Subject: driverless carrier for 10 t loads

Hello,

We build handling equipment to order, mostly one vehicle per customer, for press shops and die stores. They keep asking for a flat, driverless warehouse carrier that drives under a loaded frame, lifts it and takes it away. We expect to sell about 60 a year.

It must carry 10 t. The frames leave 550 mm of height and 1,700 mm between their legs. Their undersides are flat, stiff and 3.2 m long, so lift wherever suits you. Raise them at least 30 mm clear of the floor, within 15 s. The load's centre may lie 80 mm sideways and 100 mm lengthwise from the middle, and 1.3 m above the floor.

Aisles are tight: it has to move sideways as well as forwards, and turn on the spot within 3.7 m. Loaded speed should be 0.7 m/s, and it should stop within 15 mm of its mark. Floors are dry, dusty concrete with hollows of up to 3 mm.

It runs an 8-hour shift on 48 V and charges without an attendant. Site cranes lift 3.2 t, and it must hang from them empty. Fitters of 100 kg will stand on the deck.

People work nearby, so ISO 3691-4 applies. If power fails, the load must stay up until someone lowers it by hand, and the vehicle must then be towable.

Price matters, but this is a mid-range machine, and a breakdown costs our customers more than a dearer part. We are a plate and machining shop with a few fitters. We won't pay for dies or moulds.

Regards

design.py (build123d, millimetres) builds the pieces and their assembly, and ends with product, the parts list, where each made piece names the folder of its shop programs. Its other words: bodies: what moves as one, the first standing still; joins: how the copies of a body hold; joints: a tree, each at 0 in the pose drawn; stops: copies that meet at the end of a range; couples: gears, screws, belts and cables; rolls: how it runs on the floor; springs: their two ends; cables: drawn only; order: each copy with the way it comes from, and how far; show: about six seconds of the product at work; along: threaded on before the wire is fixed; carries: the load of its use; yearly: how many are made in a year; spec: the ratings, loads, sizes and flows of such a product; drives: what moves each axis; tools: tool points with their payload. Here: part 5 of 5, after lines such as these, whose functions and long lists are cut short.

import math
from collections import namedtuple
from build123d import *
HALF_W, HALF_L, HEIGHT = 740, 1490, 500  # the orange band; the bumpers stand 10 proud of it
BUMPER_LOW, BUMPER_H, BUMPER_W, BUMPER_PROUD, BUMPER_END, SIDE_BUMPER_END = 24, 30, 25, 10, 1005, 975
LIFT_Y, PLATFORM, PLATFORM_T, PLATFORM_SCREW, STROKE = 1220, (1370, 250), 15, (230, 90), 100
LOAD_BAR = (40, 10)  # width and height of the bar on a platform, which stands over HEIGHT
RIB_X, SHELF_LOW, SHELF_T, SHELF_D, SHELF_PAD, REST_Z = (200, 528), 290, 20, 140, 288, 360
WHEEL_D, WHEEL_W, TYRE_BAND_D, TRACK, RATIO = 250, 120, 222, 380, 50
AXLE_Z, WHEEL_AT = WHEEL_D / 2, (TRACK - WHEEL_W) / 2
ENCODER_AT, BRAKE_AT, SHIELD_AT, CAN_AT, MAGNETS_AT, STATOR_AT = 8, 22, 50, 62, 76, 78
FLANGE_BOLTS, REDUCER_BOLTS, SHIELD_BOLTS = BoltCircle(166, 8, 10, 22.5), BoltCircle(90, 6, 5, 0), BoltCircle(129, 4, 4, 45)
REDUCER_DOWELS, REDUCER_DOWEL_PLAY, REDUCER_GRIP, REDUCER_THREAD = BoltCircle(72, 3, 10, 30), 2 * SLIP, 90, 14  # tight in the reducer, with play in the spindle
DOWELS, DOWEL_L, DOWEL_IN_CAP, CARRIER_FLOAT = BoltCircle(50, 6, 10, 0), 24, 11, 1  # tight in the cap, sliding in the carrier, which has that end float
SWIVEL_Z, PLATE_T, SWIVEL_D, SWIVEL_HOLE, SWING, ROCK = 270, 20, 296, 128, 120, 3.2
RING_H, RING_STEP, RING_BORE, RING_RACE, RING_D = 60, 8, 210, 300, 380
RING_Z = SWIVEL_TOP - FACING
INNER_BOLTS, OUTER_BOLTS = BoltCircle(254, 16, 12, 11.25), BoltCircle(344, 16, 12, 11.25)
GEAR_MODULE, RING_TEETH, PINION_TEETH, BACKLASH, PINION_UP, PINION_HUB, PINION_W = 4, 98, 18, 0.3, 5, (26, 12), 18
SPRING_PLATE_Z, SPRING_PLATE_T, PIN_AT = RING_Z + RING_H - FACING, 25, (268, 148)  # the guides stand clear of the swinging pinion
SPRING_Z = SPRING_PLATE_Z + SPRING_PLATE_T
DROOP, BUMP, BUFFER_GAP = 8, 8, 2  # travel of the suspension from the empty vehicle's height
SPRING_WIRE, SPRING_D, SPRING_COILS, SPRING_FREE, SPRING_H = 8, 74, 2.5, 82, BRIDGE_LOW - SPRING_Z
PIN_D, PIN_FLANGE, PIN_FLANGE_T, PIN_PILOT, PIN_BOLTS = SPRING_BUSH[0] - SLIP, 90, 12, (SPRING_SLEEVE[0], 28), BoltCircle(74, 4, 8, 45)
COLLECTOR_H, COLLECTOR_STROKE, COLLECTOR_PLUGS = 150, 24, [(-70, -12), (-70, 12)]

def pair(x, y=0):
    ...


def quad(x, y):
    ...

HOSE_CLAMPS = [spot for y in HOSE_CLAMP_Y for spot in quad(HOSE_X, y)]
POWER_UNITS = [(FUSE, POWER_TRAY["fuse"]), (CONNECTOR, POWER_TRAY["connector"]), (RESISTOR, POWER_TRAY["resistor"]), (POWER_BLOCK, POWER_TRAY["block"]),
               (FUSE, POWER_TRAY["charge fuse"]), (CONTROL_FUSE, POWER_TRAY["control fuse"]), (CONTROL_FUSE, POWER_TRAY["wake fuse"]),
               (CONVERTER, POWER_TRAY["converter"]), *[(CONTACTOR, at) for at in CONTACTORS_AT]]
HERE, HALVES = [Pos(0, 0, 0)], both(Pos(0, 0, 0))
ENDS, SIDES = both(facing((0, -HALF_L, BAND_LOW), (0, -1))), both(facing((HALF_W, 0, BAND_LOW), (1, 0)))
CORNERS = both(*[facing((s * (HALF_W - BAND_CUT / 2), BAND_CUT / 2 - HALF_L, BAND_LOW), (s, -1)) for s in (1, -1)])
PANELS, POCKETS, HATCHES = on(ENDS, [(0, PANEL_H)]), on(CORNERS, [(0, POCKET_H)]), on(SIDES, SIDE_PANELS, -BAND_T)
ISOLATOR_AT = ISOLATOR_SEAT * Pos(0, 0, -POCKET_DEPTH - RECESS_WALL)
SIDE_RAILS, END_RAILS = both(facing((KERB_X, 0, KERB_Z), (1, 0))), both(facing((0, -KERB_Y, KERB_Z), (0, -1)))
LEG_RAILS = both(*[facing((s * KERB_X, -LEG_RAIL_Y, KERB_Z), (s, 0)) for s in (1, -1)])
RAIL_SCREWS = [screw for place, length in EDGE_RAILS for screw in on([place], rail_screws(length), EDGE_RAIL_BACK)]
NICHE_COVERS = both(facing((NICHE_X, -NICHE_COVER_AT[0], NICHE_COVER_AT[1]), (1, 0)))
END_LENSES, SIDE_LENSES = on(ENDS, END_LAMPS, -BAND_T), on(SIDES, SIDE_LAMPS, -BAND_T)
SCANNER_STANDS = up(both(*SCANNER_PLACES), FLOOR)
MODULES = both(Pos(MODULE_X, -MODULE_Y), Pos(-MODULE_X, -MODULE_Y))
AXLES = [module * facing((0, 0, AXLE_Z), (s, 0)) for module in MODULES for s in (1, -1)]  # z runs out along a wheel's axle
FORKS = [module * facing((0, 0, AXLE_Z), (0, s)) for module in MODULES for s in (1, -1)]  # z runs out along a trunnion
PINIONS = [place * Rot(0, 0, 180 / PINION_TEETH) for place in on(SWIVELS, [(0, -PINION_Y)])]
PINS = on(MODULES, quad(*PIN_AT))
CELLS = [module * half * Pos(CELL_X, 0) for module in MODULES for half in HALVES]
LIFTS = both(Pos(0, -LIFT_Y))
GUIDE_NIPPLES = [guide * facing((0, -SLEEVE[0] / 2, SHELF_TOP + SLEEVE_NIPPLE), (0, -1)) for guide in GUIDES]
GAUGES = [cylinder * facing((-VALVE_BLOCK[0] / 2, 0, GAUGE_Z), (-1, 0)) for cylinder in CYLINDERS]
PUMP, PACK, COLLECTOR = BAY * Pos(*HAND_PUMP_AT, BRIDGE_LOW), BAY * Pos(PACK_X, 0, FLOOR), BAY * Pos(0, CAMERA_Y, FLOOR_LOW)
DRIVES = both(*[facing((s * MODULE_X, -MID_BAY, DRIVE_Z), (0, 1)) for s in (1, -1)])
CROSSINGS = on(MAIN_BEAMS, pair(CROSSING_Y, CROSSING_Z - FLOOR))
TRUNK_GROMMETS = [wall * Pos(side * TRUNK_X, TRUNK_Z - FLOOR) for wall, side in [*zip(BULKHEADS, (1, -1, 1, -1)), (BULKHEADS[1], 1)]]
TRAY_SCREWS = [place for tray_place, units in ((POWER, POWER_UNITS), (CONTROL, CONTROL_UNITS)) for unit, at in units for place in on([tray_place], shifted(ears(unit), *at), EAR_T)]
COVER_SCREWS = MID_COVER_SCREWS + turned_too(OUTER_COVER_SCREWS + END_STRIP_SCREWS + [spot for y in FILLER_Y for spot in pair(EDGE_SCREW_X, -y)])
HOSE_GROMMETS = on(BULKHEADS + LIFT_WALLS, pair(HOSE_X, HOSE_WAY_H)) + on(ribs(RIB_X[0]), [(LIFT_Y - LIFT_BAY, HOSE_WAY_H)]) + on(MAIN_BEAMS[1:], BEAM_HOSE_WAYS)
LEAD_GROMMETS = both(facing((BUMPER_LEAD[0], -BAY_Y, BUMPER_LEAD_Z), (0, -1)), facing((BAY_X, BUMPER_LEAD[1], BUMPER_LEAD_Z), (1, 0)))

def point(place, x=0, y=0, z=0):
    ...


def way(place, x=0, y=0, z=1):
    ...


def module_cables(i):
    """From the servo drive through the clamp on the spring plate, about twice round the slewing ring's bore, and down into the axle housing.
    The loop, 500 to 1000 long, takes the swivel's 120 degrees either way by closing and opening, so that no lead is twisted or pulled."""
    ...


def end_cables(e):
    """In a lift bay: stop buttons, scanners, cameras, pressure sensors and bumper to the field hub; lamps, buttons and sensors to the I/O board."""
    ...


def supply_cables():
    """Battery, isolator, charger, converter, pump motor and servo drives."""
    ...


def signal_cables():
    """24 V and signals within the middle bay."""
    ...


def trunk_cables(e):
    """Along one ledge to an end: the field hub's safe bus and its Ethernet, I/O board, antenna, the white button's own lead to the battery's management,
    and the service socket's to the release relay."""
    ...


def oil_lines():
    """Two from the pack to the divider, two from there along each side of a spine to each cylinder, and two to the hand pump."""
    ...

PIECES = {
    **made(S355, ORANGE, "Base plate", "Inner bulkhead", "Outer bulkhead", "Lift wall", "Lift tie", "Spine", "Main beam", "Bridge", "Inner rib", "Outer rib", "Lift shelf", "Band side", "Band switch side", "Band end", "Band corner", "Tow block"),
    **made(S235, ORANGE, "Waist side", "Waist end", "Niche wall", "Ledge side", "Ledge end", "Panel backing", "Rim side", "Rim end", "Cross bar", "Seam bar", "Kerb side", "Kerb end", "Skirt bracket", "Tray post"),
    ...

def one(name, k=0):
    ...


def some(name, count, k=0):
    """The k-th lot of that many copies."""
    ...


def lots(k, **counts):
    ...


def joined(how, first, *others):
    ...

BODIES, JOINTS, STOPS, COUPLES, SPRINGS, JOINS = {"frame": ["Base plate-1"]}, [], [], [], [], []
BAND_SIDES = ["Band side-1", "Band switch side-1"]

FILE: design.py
for i, module in enumerate(MODULES):
    carriage, swivel, axle, pinion = (f"{name} {i + 1}" for name in ("carriage", "swivel", "axle", "pinion"))
    BODIES[carriage] = lots(i, Spring_plate=1, Spring_sleeve=4, Suspension_spring=4, Load_buffer=2, Bump_stop=4, Bump_stop_screw=4, Stop_screw=2, Loom_clamp=1, Loom_clamp_screw=2,
                            Slewing_ring_outer=1, Outer_ring_dowel=2, Outer_ring_screw=OUTER_BOLTS.count) + some("Spring bush", 4, i) + some("Spring bush", 4, 4 + i)
    BODIES[swivel] = lots(i, Swivel_plate=1, Fork_lug=2, Stop_post=1, Buffer=2, Trunnion=2, Trunnion_screw=8, Grease_nipple=2,
                          Slewing_ring_inner=1, Inner_ring_dowel=2, Inner_ring_screw=INNER_BOLTS.count, Swivel_encoder=1, Swivel_encoder_screw=3)
    BODIES[pinion] = lots(i, Pinion=1, Pinion_screw=1, Swivel_encoder_shaft=1)
    BODIES[axle] = lots(i, Axle_housing=1, Cable_bung=1, Wave_washer=2, Rocker_bush=2, Spindle=2, Spindle_screw=16, Stator=2, Motor_bearing_outer=4, End_shield=2, Shield_screw=8, Brake=2, Brake_screw=6,
                        Motor_encoder=2, Encoder_screw=4, Reducer_ring=2, Reducer_dowel=2 * REDUCER_DOWELS.count, Reducer_screw=2 * REDUCER_BOLTS.count, Hub_bearing_cone=4, Locknut=2)
    suspension, rocker = f"suspension {i + 1}", f"rocker {i + 1}"  # an axle rocks when one wheel climbs a step, which lifts its carriage, and with it the frame
    JOINTS += [{"name": suspension, "type": "slide", "on": "frame", "moves": carriage, "at": point(module, z=SPRING_Z), "axis": [0, 0, 1], "range": [-DROOP, BUMP]},
               {"name": swivel, "type": "hinge", "on": carriage, "moves": swivel, "at": point(module, z=RING_Z + RING_H / 2), "axis": [0, 0, 1], "range": [-SWING, SWING]},
               {"name": rocker, "type": "hinge", "on": swivel, "moves": axle, "at": point(module, z=AXLE_Z), "axis": way(module, 0, 1, 0), "range": [-ROCK, ROCK], "after": {suspension: BUMP}},
               {"name": pinion, "type": "hinge", "on": swivel, "moves": pinion, "at": point(PINIONS[i], z=RING_Z), "axis": [0, 0, 1]}]
    STOPS += [{"joint": suspension, "at": -DROOP, "between": [one("Spring sleeve", 4 * i), one("Droop washer", 4 * i)]},
              {"joint": suspension, "at": BUMP, "between": [one("Bump stop", 4 * i), one("Bridge", i // 2)]}]
    for k, s in enumerate((1, -1)):
        STOPS += [{"joint": swivel, "at": s * SWING, "between": [one("Stop post", i), one("Stop screw", 2 * i + k)]},
                  {"joint": rocker, "at": s * ROCK, "between": [one("Axle housing", i), one("Buffer", 2 * i + k)]}]
    COUPLES.append({"follows": pinion, "drive": swivel, "ratio": RING_TEETH / PINION_TEETH, "between": [one("Pinion", i), one("Slewing ring outer", i)]})
    SPRINGS += [{"copy": copy, "from": [carriage, point(module, *spot, SPRING_Z)], "to": ["frame", point(module, *spot, SPRING_Z + SPRING_H)]} for copy, spot in zip(some("Suspension spring", 4, i), quad(*PIN_AT))]
    JOINS += joined("weld", one("Swivel plate", i), *lots(i, Fork_lug=2, Stop_post=1)) + joined("press", one("Swivel plate", i), *some("Inner ring dowel", 2, i))
    JOINS += joined("weld", one("Spring plate", i), *some("Spring sleeve", 4, i)) + joined("press", one("Spring plate", i), *some("Outer ring dowel", 2, i))
    JOINS += joined("press", one("Axle housing", i), *lots(i, Rocker_bush=2, Cable_bung=1))
for k in range(len(PINS)):
    JOINS += joined("press", one("Spring sleeve", k), one("Spring bush", k), one("Spring bush", len(PINS) + k))
for j, place in enumerate(AXLES):
    wheel, rotor, axle = f"wheel {j + 1}", f"rotor {j + 1}", f"axle {j // 2 + 1}"
    BODIES[wheel] = lots(j, Wheel_hub=1, Tread=1, Tyre_band=1, Hub_bearing_cup=2, Hub_seal=1, Drive_cap=1, Wheel_screw=8, Carrier_dowel=DOWELS.count, Reducer_carrier=1)
    BODIES[rotor] = lots(j, Rotor_shaft=1, Magnet_rotor=1, Motor_bearing_inner=2, Brake_disc=1, Encoder_disc=1, Reducer_sun=1)
    JOINTS += [{"name": name, "type": "hinge", "on": axle, "moves": name, "at": point(place, z=at), "axis": [1, 0, 0]} for name, at in ((wheel, TRACK / 2), (rotor, STATOR_AT))]
    COUPLES.append({"follows": rotor, "drive": wheel, "ratio": RATIO, "between": [one("Reducer sun", j), one("Reducer carrier", j)], "unit": True})
    JOINS += joined("glue", one("Spindle", j), one("Stator", j), one("Motor bearing outer", 2 * j + 1))
    JOINS += joined("glue", one("End shield", j), one("Motor bearing outer", 2 * j))  # it sets under the wave washer's preload, so no tolerance loads the balls
    JOINS += joined("glue", one("Rotor shaft", j), *lots(j, Magnet_rotor=1, Encoder_disc=1)) + joined("press", one("Rotor shaft", j), *some("Motor bearing inner", 2, j))
    JOINS += joined("press", one("Drive cap", j), *some("Carrier dowel", DOWELS.count, j)) + joined("press", one("Reducer ring", j), *some("Reducer dowel", REDUCER_DOWELS.count, j))
    JOINS += joined("press", one("Wheel hub", j), *lots(j, Hub_bearing_cup=2, Hub_seal=1, Tyre_band=1))
JOINS += joined("weld", "Base plate-1", *lots(0, Inner_bulkhead=2, Outer_bulkhead=2, Lift_wall=2, Lift_tie=6, Spine=2, Main_beam=2, Inner_rib=4, Outer_rib=4, Waist_side=2, Waist_end=2, Niche_wall=2, Kerb_side=2, Kerb_end=2, Tray_post=8))
for e in range(2):  # the frame has MAG fillet and butt welds; skirts, aprons and load bars are stitched
    lift, other = f"lift {e + 1}", 1 - e
    BODIES[lift] = lots(e, Low_flange=1, Beam_web=2, Top_flange=1, Apron=2, Beam_washer=2, Beam_screw=2, Platform=1, Load_bar=1, Platform_screw=4, Cylinder_rod=2, Guide_post=2)
    JOINTS.append({"name": lift, "type": "slide", "on": "frame", "moves": lift, "at": point(LIFTS[e], z=REST_Z), "axis": [0, 0, 1], "range": [0, STROKE]})
    STOPS += [{"joint": lift, "at": 0, "between": [one("Low flange", e), one("Inner rib", 2 * e)]}, {"joint": lift, "at": STROKE, "between": [one("Cylinder rod", 2 * e), one("Cylinder barrel", 2 * e)]}]
    JOINS += joined("weld", one("Inner bulkhead", e), *lots(e, Spine=1, Bridge=1), *lots(0, Main_beam=2, Waist_side=2), *BAND_SIDES)
    JOINS += joined("weld", one("Outer bulkhead", e), *lots(e, Spine=1, Bridge=1, Lift_tie=3, Seam_bar=1), *some("Waist side", 2), *BAND_SIDES)
    JOINS += joined("weld", one("Lift wall", e), *lots(e, Lift_tie=3, Inner_rib=2, Outer_rib=2, Lift_shelf=2), *some("Waist side", 2))
    JOINS += joined("weld", one("Bridge", e), one("Spine", e), *BAND_SIDES)
    JOINS += joined("weld", one("Waist end", e), *lots(e, Inner_rib=2, Outer_rib=2, Niche_wall=1, Ledge_end=1), one("Waist side", other), *some("Skirt bracket", 2, 2 * e))
    JOINS += joined("weld", one("Waist side", e), *lots(e, Niche_wall=1, Ledge_side=1), *some("Skirt bracket", 2, 2 * e + 1))
    JOINS += joined("weld", BAND_SIDES[e], *lots(e, Ledge_side=1, Rim_side=1, Panel_backing=2), one("Band corner", 2 * e), one("Band corner", 2 * other + 1))
    JOINS += joined("weld", one("Band end", e), *lots(e, Ledge_end=1, Rim_end=1, Band_corner=2, Tow_block=1)) + joined("weld", one("Ledge end", e), one("Tow block", e)) + joined("weld", one("Rim side", e), *lots(0, Cross_bar=2, Seam_bar=2))
    JOINS += joined("weld", one("End skirt", e), one("Skirt top", e)) + joined("weld", one("Top flange", e), *some("Apron", 2, e)) + joined("weld", one("Platform", e), one("Load bar", e))
    JOINS += joined("glue", one("Band end", e), *lots(e, End_lens=2, End_window=4, Sonar=2)) + joined("glue", BAND_SIDES[e], *lots(e, Side_lens=2, Side_window=2), *some("Sonar", 2, 2 + e))
    JOINS += joined("snap", one("End bumper", e), one("End rail", e)) + joined("snap", one("Side bumper", e), one("Side rail", e))
    JOINS += joined("glue", one("Antenna", e), one("End window", 3 + 3 * e))
    for k in (2 * e, 2 * e + 1):
        JOINS += joined("weld", one("Lift shelf", k), one("Inner rib", k), one("Outer rib", k)) + joined("weld", one("Beam web", k), *lots(e, Low_flange=1, Top_flange=1))
        JOINS += joined("press", one("Guide sleeve", k), one("Guide bush", k), one("Guide bush", 4 + k)) + joined("press", one("Guide post", k), *lots(e, Low_flange=1, Top_flange=1))
BODIES.update(collector=["Charge contacts-1"], isolator=["Isolator knob-1"])
COLLECTOR_PARTS, ISOLATOR_PARTS = ["Collector case-1", "Charge contacts-1"], ["Isolator case-1", "Isolator knob-1"]
JOINTS += [{"name": "collector", "type": "slide", "on": "frame", "moves": "collector", "at": point(COLLECTOR), "axis": [0, 0, -1], "range": [0, COLLECTOR_STROKE]},
           {"name": "isolator", "type": "hinge", "on": "frame", "moves": "isolator", "at": point(ISOLATOR_AT), "axis": way(ISOLATOR_AT), "range": [0, 90], "holds_by": ISOLATOR_PARTS}]
STOPS += [{"joint": joint, "at": at, "between": parts} for joint, end, parts in (("collector", COLLECTOR_STROKE, COLLECTOR_PARTS), ("isolator", 90, ISOLATOR_PARTS)) for at in (0, end)]


# ---------------------------------------------------------------- order of assembly
ABOVE, BELOW = [0, 0, 1], [0, 0, -1]


def put(what, comes_from=None, travel=60):
    step = {"put": [what] if isinstance(what, str) else what}
    return {**step, "from": comes_from, "travel": travel} if comes_from else step


def moved_in(what, *path):
    return {**put(what), "path": [list(move) for move in path]}


def group(name, *steps):
    return {"group": name, "steps": list(steps)}


def times(direction, length):
    return [v * length for v in direction]


def motor_steps(j):
    """Both bearings are pressed onto the shaft by their inner rings; their outer rings then slide into spindle and shield. The reducer goes on last, as it does when it is changed."""
    out, back, name = way(AXLES[j]), way(AXLES[j], z=-1), j + 1
    bearing = lambda k: [one("Motor bearing inner", 2 * j + k), one("Motor bearing outer", 2 * j + k)]
    taper = lambda k: [one("Hub bearing cone", 2 * j + k), one("Hub bearing cup", 2 * j + k)]
    return [group(f"rotor {name}", put(one("Rotor shaft", j)), put(one("Magnet rotor", j), out, 100), put(bearing(1), out), put(bearing(0), back, 70)),
            group(f"shield {name}", put(one("End shield", j)), put(one("Wave washer", j), out, 20)),
            group(f"reducer {name}", put(lots(j, Reducer_ring=1, Reducer_sun=1, Reducer_carrier=1)), put(some("Reducer dowel", REDUCER_DOWELS.count, j), back, 20)),
            group(f"motor {name}", put(one("Spindle", j)), put(one("Stator", j), back, 70), put(f"@rotor {name}", back, 120), put(f"@shield {name}", back, 70), put(some("Shield screw", 4, j), back),
                  put(lots(j, Brake=1, Brake_disc=1), back), put(some("Brake screw", 3, j), back), put(lots(j, Motor_encoder=1, Encoder_disc=1), back, 30), put(some("Encoder screw", 2, j), back, 30),
                  put(f"@reducer {name}", out, 120), put(some("Reducer screw", REDUCER_BOLTS.count, j), out, 120)),
            group(f"wheel {name}", put(one("Wheel hub", j)), put(lots(j, Tyre_band=1, Tread=1), out, 130), put(taper(0), back), put(one("Hub seal", j), back, 20)),
            group(f"cap {name}", put(one("Drive cap", j)), put(some("Carrier dowel", DOWELS.count, j), back, 20))], [
        put(f"@motor {name}", out, 120), put(some("Spindle screw", 8, j), out, 150), put(f"@wheel {name}", out, 140), put(taper(1), out, 80), put(one("Locknut", j), out),
        put(f"@cap {name}", out, 30), put(some("Wheel screw", 8, j), out, 40)]


def module_steps(i):
    """The springs stand on the module, centred by their sleeves, when it goes into the frame."""
    name, motors, forks = i + 1, [motor_steps(j) for j in (2 * i, 2 * i + 1)], (2 * i, 2 * i + 1)
    return [*[step for aside, _ in motors for step in aside],
            group(f"axle {name}", put(one("Axle housing", i)), *[put(one("Rocker bush", k), way(FORKS[k]), 30) for k in forks], *[step for _, fitting in motors for step in fitting],
                  put(one("Cable bung", i), ABOVE, 30)),
            group(f"carriage {name}", put(one("Spring plate", i)), put(some("Spring sleeve", 4, i), BELOW, 50), put(some("Spring bush", 4, 4 + i) + lots(i, Bump_stop=4, Loom_clamp=1, Load_buffer=2), ABOVE, 40),
                  put(lots(i, Spring_bush=4, Bump_stop_screw=4, Stop_screw=2, Outer_ring_dowel=2), BELOW, 50), put(some("Loom clamp screw", 2, i), ABOVE)),
            group(f"module {name}", put(one("Swivel plate", i)), put(some("Fork lug", 2, i), BELOW), put(lots(i, Stop_post=1, Inner_ring_dowel=2), ABOVE), put(some("Buffer", 2, i), BELOW, 30),
                  put(f"@axle {name}", BELOW, 200), *[step for k in forks for step in (put(one("Trunnion", k), way(FORKS[k])), put(lots(k, Trunnion_screw=4, Grease_nipple=1), way(FORKS[k]), 30))],
                  put(lots(i, Swivel_encoder=1, Swivel_encoder_shaft=1), BELOW, 70), put(some("Swivel encoder screw", 3, i), ABOVE, 40),
                  put(one("Pinion", i), ABOVE, 40), put(one("Pinion screw", i), way(PINIONS[i], 0, -1, 0), 40),
                  put(lots(i, Slewing_ring_inner=1, Slewing_ring_outer=1), ABOVE, 70), put(some("Inner ring screw", INNER_BOLTS.count, i), ABOVE, 80),
                  put(f"@carriage {name}", ABOVE), put(some("Outer ring screw", OUTER_BOLTS.count, i), ABOVE),
                  put(some("Suspension spring", 4, i), ABOVE, 20))]


def outward(name, places, count=1, travel=60, sign=1, first=0):
    """Each lot comes along the z of its own place."""
    return [put(some(name, count, first + k), way(place, z=sign), travel) for k, place in enumerate(places)]


def lamp_steps(k, place, lens):
    back = way(place, z=-1)
    round_the_bulkhead = [times(back, 4), (0, math.copysign(55, point(place)[1]), 0)] if place in SIDE_LENSES else []
    return [group(f"lamp {k + 1}", put(lens), put(one("Lamp board", k), back, 20), put(some("Lamp screw", 2, k), back, 20)), moved_in(f"@lamp {k + 1}", *round_the_bulkhead, times(back, 45), (0, 0, 120))]


FRAME_STEPS = [
    put("Base plate-1"), put(lots(0, Inner_bulkhead=2, Outer_bulkhead=2, Lift_wall=2, Tray_post=8), ABOVE), put(lots(0, Lift_tie=6, Spine=2, Main_beam=2, Inner_rib=4, Outer_rib=4), ABOVE, 450),
    put(lots(0, Bridge=2, Lift_shelf=4), ABOVE, 200), put(some("Niche wall", 2), ABOVE, 330), *outward("Waist side", SIDES), *outward("Waist end", ENDS, travel=150),
    *outward("Kerb side", SIDES), *outward("Kerb end", ENDS, travel=500),
    *[put(some("Skirt bracket", 2, 2 * e + k), way(faces[e])) for e in range(2) for k, faces in enumerate((ENDS, SIDES))],
    *outward("Ledge side", SIDES), *outward("Ledge end", ENDS, travel=180),
    *[group(f"side {e + 1}", put(BAND_SIDES[e]), put(some("Panel backing", 2, e), way(SIDES[e], z=-1))) for e in range(2)],
    *[put(f"@side {e + 1}", way(SIDES[e])) for e in range(2)], *outward("Band end", ENDS), *outward("Band corner", CORNERS),
    put(some("Tow block", 2), ABOVE), put(lots(0, Rim_side=2, Rim_end=2), ABOVE), put(lots(0, Cross_bar=2, Seam_bar=2), ABOVE)]
LINING_STEPS = [
    *outward("Hose grommet", HOSE_GROMMETS, 1, 40), *outward("Loom grommet", CROSSINGS, 1, 40, first=4),
    *outward("Trunk grommet", TRUNK_GROMMETS, 1, 40), *outward("Lead grommet", LEAD_GROMMETS, 1, 20),
    *[moved_in(some("Hose clamp", len(HOSE_CLAMPS))[k::2], (x, 0, 0), (0, 0, -150)) for k, (x, _) in enumerate(pair(200))], put(some("Hose clamp screw", len(HOSE_CLAMPS)), BELOW, 30),
    moved_in("Hand pump-1", (0, 0, -10), (280, 200, 0), (0, 0, -450)), put(some("Hand pump screw", 2), ABOVE),
    put(some("Load cell", len(CELLS)), BELOW, 450), put(some("Load cell screw", 2 * len(CELLS)), ABOVE)]
# The frame's weight presses the springs while the pins and the droop washers go in; without those washers a module drops out for service.
RUNNING_STEPS = [
    *[step for i in range(4) for step in module_steps(i)], put([f"@module {i + 1}" for i in range(4)], BELOW, 480),
    put(some("Guide pin", len(PINS)), ABOVE, 230), put(some("Guide pin screw", PIN_BOLTS.count * len(PINS)), ABOVE),
    put(some("Droop washer", len(PINS)), BELOW, 260), put(some("Droop screw", len(PINS)), BELOW, 260)]
OUTSIDE_STEPS = [
    *[step for k, (place, lens) in enumerate(zip(END_LENSES + SIDE_LENSES, some("End lens", 4) + some("Side lens", 4))) for step in lamp_steps(k, place, lens)],
    *[moved_in(lots(e, End_window=4, Sonar=2), way(ENDS[e], z=-60), (0, 0, 260)) for e in range(2)],
    *[moved_in(one("Side window", k), way(SIDES[k // 2], 12 * (-1) ** (k + 1), 0, -5), way(SIDES[k // 2], z=-40), (0, 0, 160)) for k in range(4)],
    *[moved_in(some("Sonar", 2, 2 + e), way(SIDES[e], z=-45), (0, 0, 160)) for e in range(2)],
    *[moved_in(one("Antenna", e), way(ENDS[e], z=-45), (0, 0, 160)) for e in range(2)],
    *[group(f"panel {e + 1}", put(one("Control panel", e)), put(lots(e, Socket=2, Start_button=1, Reset_button=1), way(ENDS[e])), put(some("Panel nut", 4, e), way(ENDS[e], z=-1), 30)) for e in range(2)],
    *[put(f"@panel {e + 1}", way(ENDS[e])) for e in range(2)], *outward("Control panel screw", ENDS, 4, 20),
    *[group(f"stop {k + 1}", put(one("Stop pocket", k)), put(one("Legend ring", k), way(place)), put(one("Stop button", k), way(place)), put(one("Stop button nut", k), way(place, z=-1), 30)) for k, place in enumerate(CORNERS)],
    *[put(f"@stop {k + 1}", way(place), 70) for k, place in enumerate(CORNERS)], *outward("Pocket screw", CORNERS, 4, 20),
    group("isolator", put("Isolator pocket-1"), put(ISOLATOR_PARTS, way(ISOLATOR_AT, z=-1), 40), put(some("Isolator screw", 4), way(ISOLATOR_AT), 40)),
    put("@isolator", way(ISOLATOR_AT), 120), put(some("Isolator pocket screw", 4), way(ISOLATOR_AT), 20),
    *[group(f"scanner {k + 1}", put(one("Scanner bracket", k)), put(one("Scanner", k), way(stand, 0, 1, 0)), put(some("Scanner screw", 2, k), way(stand, 0, -1, 0), 20)) for k, stand in enumerate(SCANNER_STANDS)],
    *[moved_in(f"@scanner {k + 1}", (0, 0, 16), way(stand, 0, 130, 0)) for k, stand in enumerate(SCANNER_STANDS)], put(some("Bracket screw", 8), BELOW, 20)]
ELECTRIC_STEPS = [
    put(some("Servo drive", 4), ABOVE, 380), *[moved_in(some("Drive screw", 4, k), way(place, z=230), (0, 0, 400)) for k, place in enumerate(DRIVES)],
    *[put(some("Loom grommet", 2, e), way(ENDS[e], z=-1), 40) for e in range(2)],
    put("Floor camera-1", BELOW, 120), put(COLLECTOR_PARTS, BELOW, 180), put(some("Floor screw", 4), BELOW, 30),
    put(["Battery-1", "Power pack-1", "Flow divider-1"], ABOVE, 460), put(lots(0, Battery_screw=4, Pack_screw=8), ABOVE, 30),
    *[group(f"box {e + 1}", put(one("Board box", e)), put(some("Spacer", 6, e), ABOVE), put(one("IO board", e), ABOVE), put(some("Board screw", 6, e), ABOVE),
            put(one("Box lid", e), ABOVE), put(some("Lid screw", 4, e), ABOVE)) for e in range(2)],
    put(lots(0, Field_hub=2, Lift_sensor=2) + ["@box 1", "@box 2"], ABOVE, 450),
    *[moved_in(some("Depth camera", 2, e), way(ENDS[e], 0, 5, -40), (0, 0, 270)) for e in range(2)], put(some("Sensor screw", 20), ABOVE, 20),
    group("power tray", put("Power tray-1"), put(lots(0, Fuse=1, Charge_fuse=1, Control_fuse=2, Battery_connector=1, Contactor=4, Precharge_resistor=1, Power_block=1, Converter=1, Fan=1), ABOVE),
          put(lots(0, Unit_screw=2 * len(POWER_UNITS), Fan_screw=2), ABOVE, 40)),
    group("control tray", put("Control tray-1"), put(lots(0, Computer=1, Safety_controller=1, Router=1, Terminal_rail=1, Release_relay=1) + ["Fan-2"] + some("Spacer", 6, 2), ABOVE), put("IO board-3", ABOVE),
          put(some("Unit screw", len(TRAY_SCREWS))[2 * len(POWER_UNITS):] + some("Fan screw", 2, 1) + some("Board screw", 6, 2), ABOVE, 40)),
    put(["@power tray", "@control tray"], ABOVE, 230), put(some("Tray screw", 8), ABOVE, 30)]
LIFT_STEPS = [
    *[put(some("Limit switch", 2, e), way(SIDES[e]), 75) for e in range(2)], *outward("Limit switch nut", SIDES, 2, 20), *outward("Limit switch nut", SIDES, 2, 70, -1, 2),
    *[group(f"guide {k + 1}", put(one("Guide sleeve", k)), put(one("Guide bush", k), ABOVE, 30), put(one("Guide bush", 4 + k), BELOW, 30)) for k in range(4)],
    *[put(lots(k, Cylinder_barrel=1, Cylinder_rod=1), ABOVE, 430) for k in range(4)], put([f"@guide {k + 1}" for k in range(4)], ABOVE, 330),
    put(lots(0, Cylinder_screw=16, Sleeve_screw=16), ABOVE),
    *[moved_in(one("Pressure sensor", k), way(place, z=20), way(ENDS[k // 2], z=110), (0, 0, 450)) for k, place in enumerate(GAUGES)],
    *[moved_in(one("Guide nipple", k), way(place, z=70), (0, 0, 280)) for k, place in enumerate(GUIDE_NIPPLES)],
    *[group(f"beam {e + 1}", put(one("Low flange", e)), put(some("Beam web", 2, e), ABOVE), put(one("Top flange", e), ABOVE),
            *[put(one("Apron", 2 * e + k), way(LIFTS[e] * half, 0, -1, 0), 140) for k, half in enumerate(HALVES)], put(some("Guide post", 2, e), ABOVE, 440)) for e in range(2)],
    put(["@beam 1", "@beam 2"], ABOVE, 440), put(some("Beam washer", 4), ABOVE, 120), put(some("Beam screw", 4), ABOVE, 140), *[group(f"platform {e + 1}", put(one("Platform", e)), put(one("Load bar", e), ABOVE)) for e in range(2)], put(["@platform 1", "@platform 2"], ABOVE), put(some("Platform screw", 8), ABOVE)]
CLOSING_STEPS = [
    *outward("Side panel", HATCHES, 1, 20), *outward("Side panel screw", HATCHES, 4, 20),
    *outward("Side rail", SIDE_RAILS), *outward("End rail", END_RAILS), *outward("Leg rail", LEG_RAILS), *outward("Rail screw", RAIL_SCREWS, 1, 20), *outward("Side bumper", SIDES), *outward("End bumper", ENDS, travel=500),
    *[group(f"skirt {e + 1}", put(one("End skirt", e)), put(one("Skirt top", e), ABOVE)) for e in range(2)],
    *[moved_in(f"@skirt {e + 1}", (0, 0, 48), way(ENDS[e], z=520)) for e in range(2)], *outward("Side skirt", SIDES),
    *outward("Skirt washer", ENDS, 4, 20), *outward("End skirt screw", ENDS, 4, 20), *outward("Side skirt screw", SIDES, 8, 20),
    *[moved_in(one("Niche cover", e), way(NICHE_COVERS[e], z=5), way(ENDS[e], z=170)) for e in range(2)], *outward("Niche cover screw", NICHE_COVERS, 2, 20),
    *[moved_in(one("Buzzer", e), (0, 0, 12), way(ENDS[e], z=120)) for e in range(2)],
    *[group(f"cover {k + 1}", put(cover), put(some("Handle", 2, k), ABOVE, 30), put(some("Handle plate", 2, k), BELOW, 30), put(some("Handle screw", 4, k), BELOW, 30))
      for k, cover in enumerate(lots(0, Middle_cover=1, Outer_cover=2))],
    put([f"@cover {k + 1}" for k in range(3)] + lots(0, End_strip=2, Filler_strip=4), ABOVE), put(some("Cover screw", len(COVER_SCREWS)), ABOVE, 30)]

LIFTED, LOWERED = ({f"lift {e + 1}": height for e in range(2)} for height in (STROKE, 0))


def steer(angle):
    """All modules turned by their own wheels."""
    return {**{f"swivel {i + 1}": angle for i in range(4)}, **{f"wheel {j + 1}": -way(place)[0] * angle * TRACK / WHEEL_D for j, place in enumerate(AXLES)}}


product = {
    "name": "Heavy-load flat warehouse AGV, 10 t",
    "yearly": 60,
    "pieces": PIECES,
    "bodies": BODIES,
    "joins": JOINS,
    "joints": JOINTS,
    "stops": STOPS,
    "couples": COUPLES,
    "springs": SPRINGS,
    "rolls": {"along": [0, 1, 0], "wheels": [[f"wheel {j + 1}", one("Tread", j)] for j in range(8)]},
    # A wheel: 4.8 N m x 50 x 0.85, twice that for seconds; 3000 rpm gives 0.79 m/s. A lift: two bores of 63 at 100 bar, and at the relief valve's 140.
    "drives": [*[{"joint": f"wheel {j + 1}", "by": [one("Stator", j), one("Magnet rotor", j)], "rated": 204, "peak": 400, "speed": 360, "brake": True} for j in range(8)],
               *[{"joint": f"lift {e + 1}", "by": [one("Cylinder barrel", 2 * e), one("Cylinder rod", 2 * e)], "rated": 62000, "peak": 87000, "speed": 10, "brake": True} for e in range(2)],
               {"joint": "collector", "by": COLLECTOR_PARTS, "rated": 150, "peak": 300, "speed": 10, "brake": True}],
    "tools": [{"on": one("Load bar", e), "at": point(LIFTS[e], z=HEIGHT + LOAD_BAR[1]), "payload_kg": 5000} for e in range(2)],
    "carries": [{"on": some("Load bar", 2), "newtons": 98100}],
    # 48 V, 300 A (600 A for seconds); the eight motors draw 280 A at their rating and 550 A at their peak, and the pump runs only at standstill:
    #   battery > 315 A fuse > isolator > battery connector > contactor 1 > contactor 2 (precharge resistor across it) > power block, in 95 mm2; the return goes back through the connector.
    #   The isolator lies ahead of every branch, and is turned off and padlocked from the -x side, without a tool and under any load.
    #   Fused branches of the block: each servo drive (2 x 25 mm2, 100 A, 160 A for seconds); pump contactor > power pack (25 mm2, 60 A).
    #   Charger, 150 A in 35 mm2: charge contacts > charge contactor > 200 A fuse > the battery's side of contactor 1, so that it feeds nothing that a stop has cut off.
    #   The vehicle stops over the charger's floor plate, 8 high, and lowers the collector; it travels only with the collector parked.
    #   The charge contactor's coil is fed through the isolator's auxiliary contact, so a charger cannot feed a vehicle that is locked out.
    # 24 V, 20 A, tapped before the contactors, so that it can close them: 16 A control fuse > converter > terminal rail > computer, safety controller, router, middle I/O board;
    #   on through the trunks to each end's field hub and I/O board. Either white button wakes the battery's management by a lead of its own.
    #   The converter's second input comes from the charge contacts through another 16 A fuse: the charger starts the controls and revives a flat or tripped battery.
    # Each servo drive feeds its two motors (orange, 3 x 6 mm2), their brakes (black, 24 V 0.8 A) and encoders (green), and reads its module's swivel encoder (green) and two load cells (yellow).
    #   Encoders and cells have two channels, which the drive compares; it also checks the swivel's angle against the difference of its wheels' turns, which finds a broken pinion.
    #   It sends safe wheel speeds, swivel angle and load over the violet bus. From the four modules the safety controller works out heading, speed and yaw, and switches
    #   the scanners' fields to suit: 0.7 m at 0.79 m/s (347 to stop, 0.2 s to react, 0.2 m to spare), and the docking field only under a safely limited 0.1 m/s. A mismatch stops it.
    # Safety controller: stop buttons, end bumpers, scanners and the four pressure sensors come in on two channels through the field hubs and yellow trunks, the side bumpers directly.
    #   At a stop it opens the pump contactor at once and, through the violet cables, which also bring the drives their 24 V and bus, ramps the wheels down at 0.9 m/s2 (safe stop 1);
    #   then it takes the torque off, which drops the brakes, and opens both main contactors. If power fails, the brakes alone stop 12.8 t at 1.25 m/s2.
    #   It stops the pump at 5.8 t on one lift. The eight load cells weigh whatever lies on the vehicle, with the lifts up or down; it bars travel and lifting, and sounds the buzzers,
    #   above 10.3 t or when the common centre of gravity is more than 80 across or 200 along from the middle (a load of 10 t: 100 and 250, and up to 1.5 m over the floor).
    #   Within that no tyre stands under more than 2390 kg, and a stop at 1.25 m/s2 moves the centre by 156: 236 of the 355 across and 356 of the 880 along.
    #   The computer keeps ordinary acceleration to 0.4 m/s2 straight lengthwise and 0.15 in every other direction, in curves too.
    # Rescue: 24 V, 7 A from a hand-held box with a hold-to-run button, on either end's service socket > release relay > each drive's release inlet (red) > brakes.
    #   It needs neither battery nor drives; the relay's contact tells the safety controller to keep the torque off. A second button lowers the collector, through the relay's fifth outlet.
    # Middle I/O board: collector and its parked switch, coil of the charge contactor, both coils of the 4/3 valve, fans, battery management. End I/O boards: lamps, buzzer, panel, sonars, limit switches, lift sensor.
    # Router, by Gigabit Ethernet (green): computer, floor camera, antennas, and each field hub with its depth cameras and scan data.
    # Oil, to raise: pump > 4/3 valve > divider > under each piston. To lower: pump > 4/3 valve > shuttle valve > gallery > over each piston, which also opens its counterbalance valve,
    #   and back through the divider. Without power the counterbalance valves hold the load, and the hand pump lowers it: tank > hand pump > shuttle valve, and back through the divider.
    "cables": [*[c for i in range(4) for c in module_cables(i)], *[c for e in range(2) for c in end_cables(e) + trunk_cables(e)], *supply_cables(), *signal_cables(), *oil_lines()],
    "order": FRAME_STEPS + LINING_STEPS + RUNNING_STEPS + OUTSIDE_STEPS + ELECTRIC_STEPS + LIFT_STEPS + CLOSING_STEPS,
    "show": [{"move": steer(90), "seconds": 1}, {"move": steer(0), "seconds": 1}, {"move": {"roll": -600}, "seconds": 1}, {"move": LIFTED, "seconds": 1.2},
             {"move": {"roll": 0}, "seconds": 1.2}, {"move": LOWERED, "seconds": 1}],
    "spec": {"size": [2 * (HALF_L + BUMPER_PROUD), 2 * (HALF_W + BUMPER_PROUD), HEIGHT + LOAD_BAR[1]], "grams": 2850000, "volts": 48, "watts": 1500, "run_hours": 8},  # watts is the mean over a shift, not the peak
}
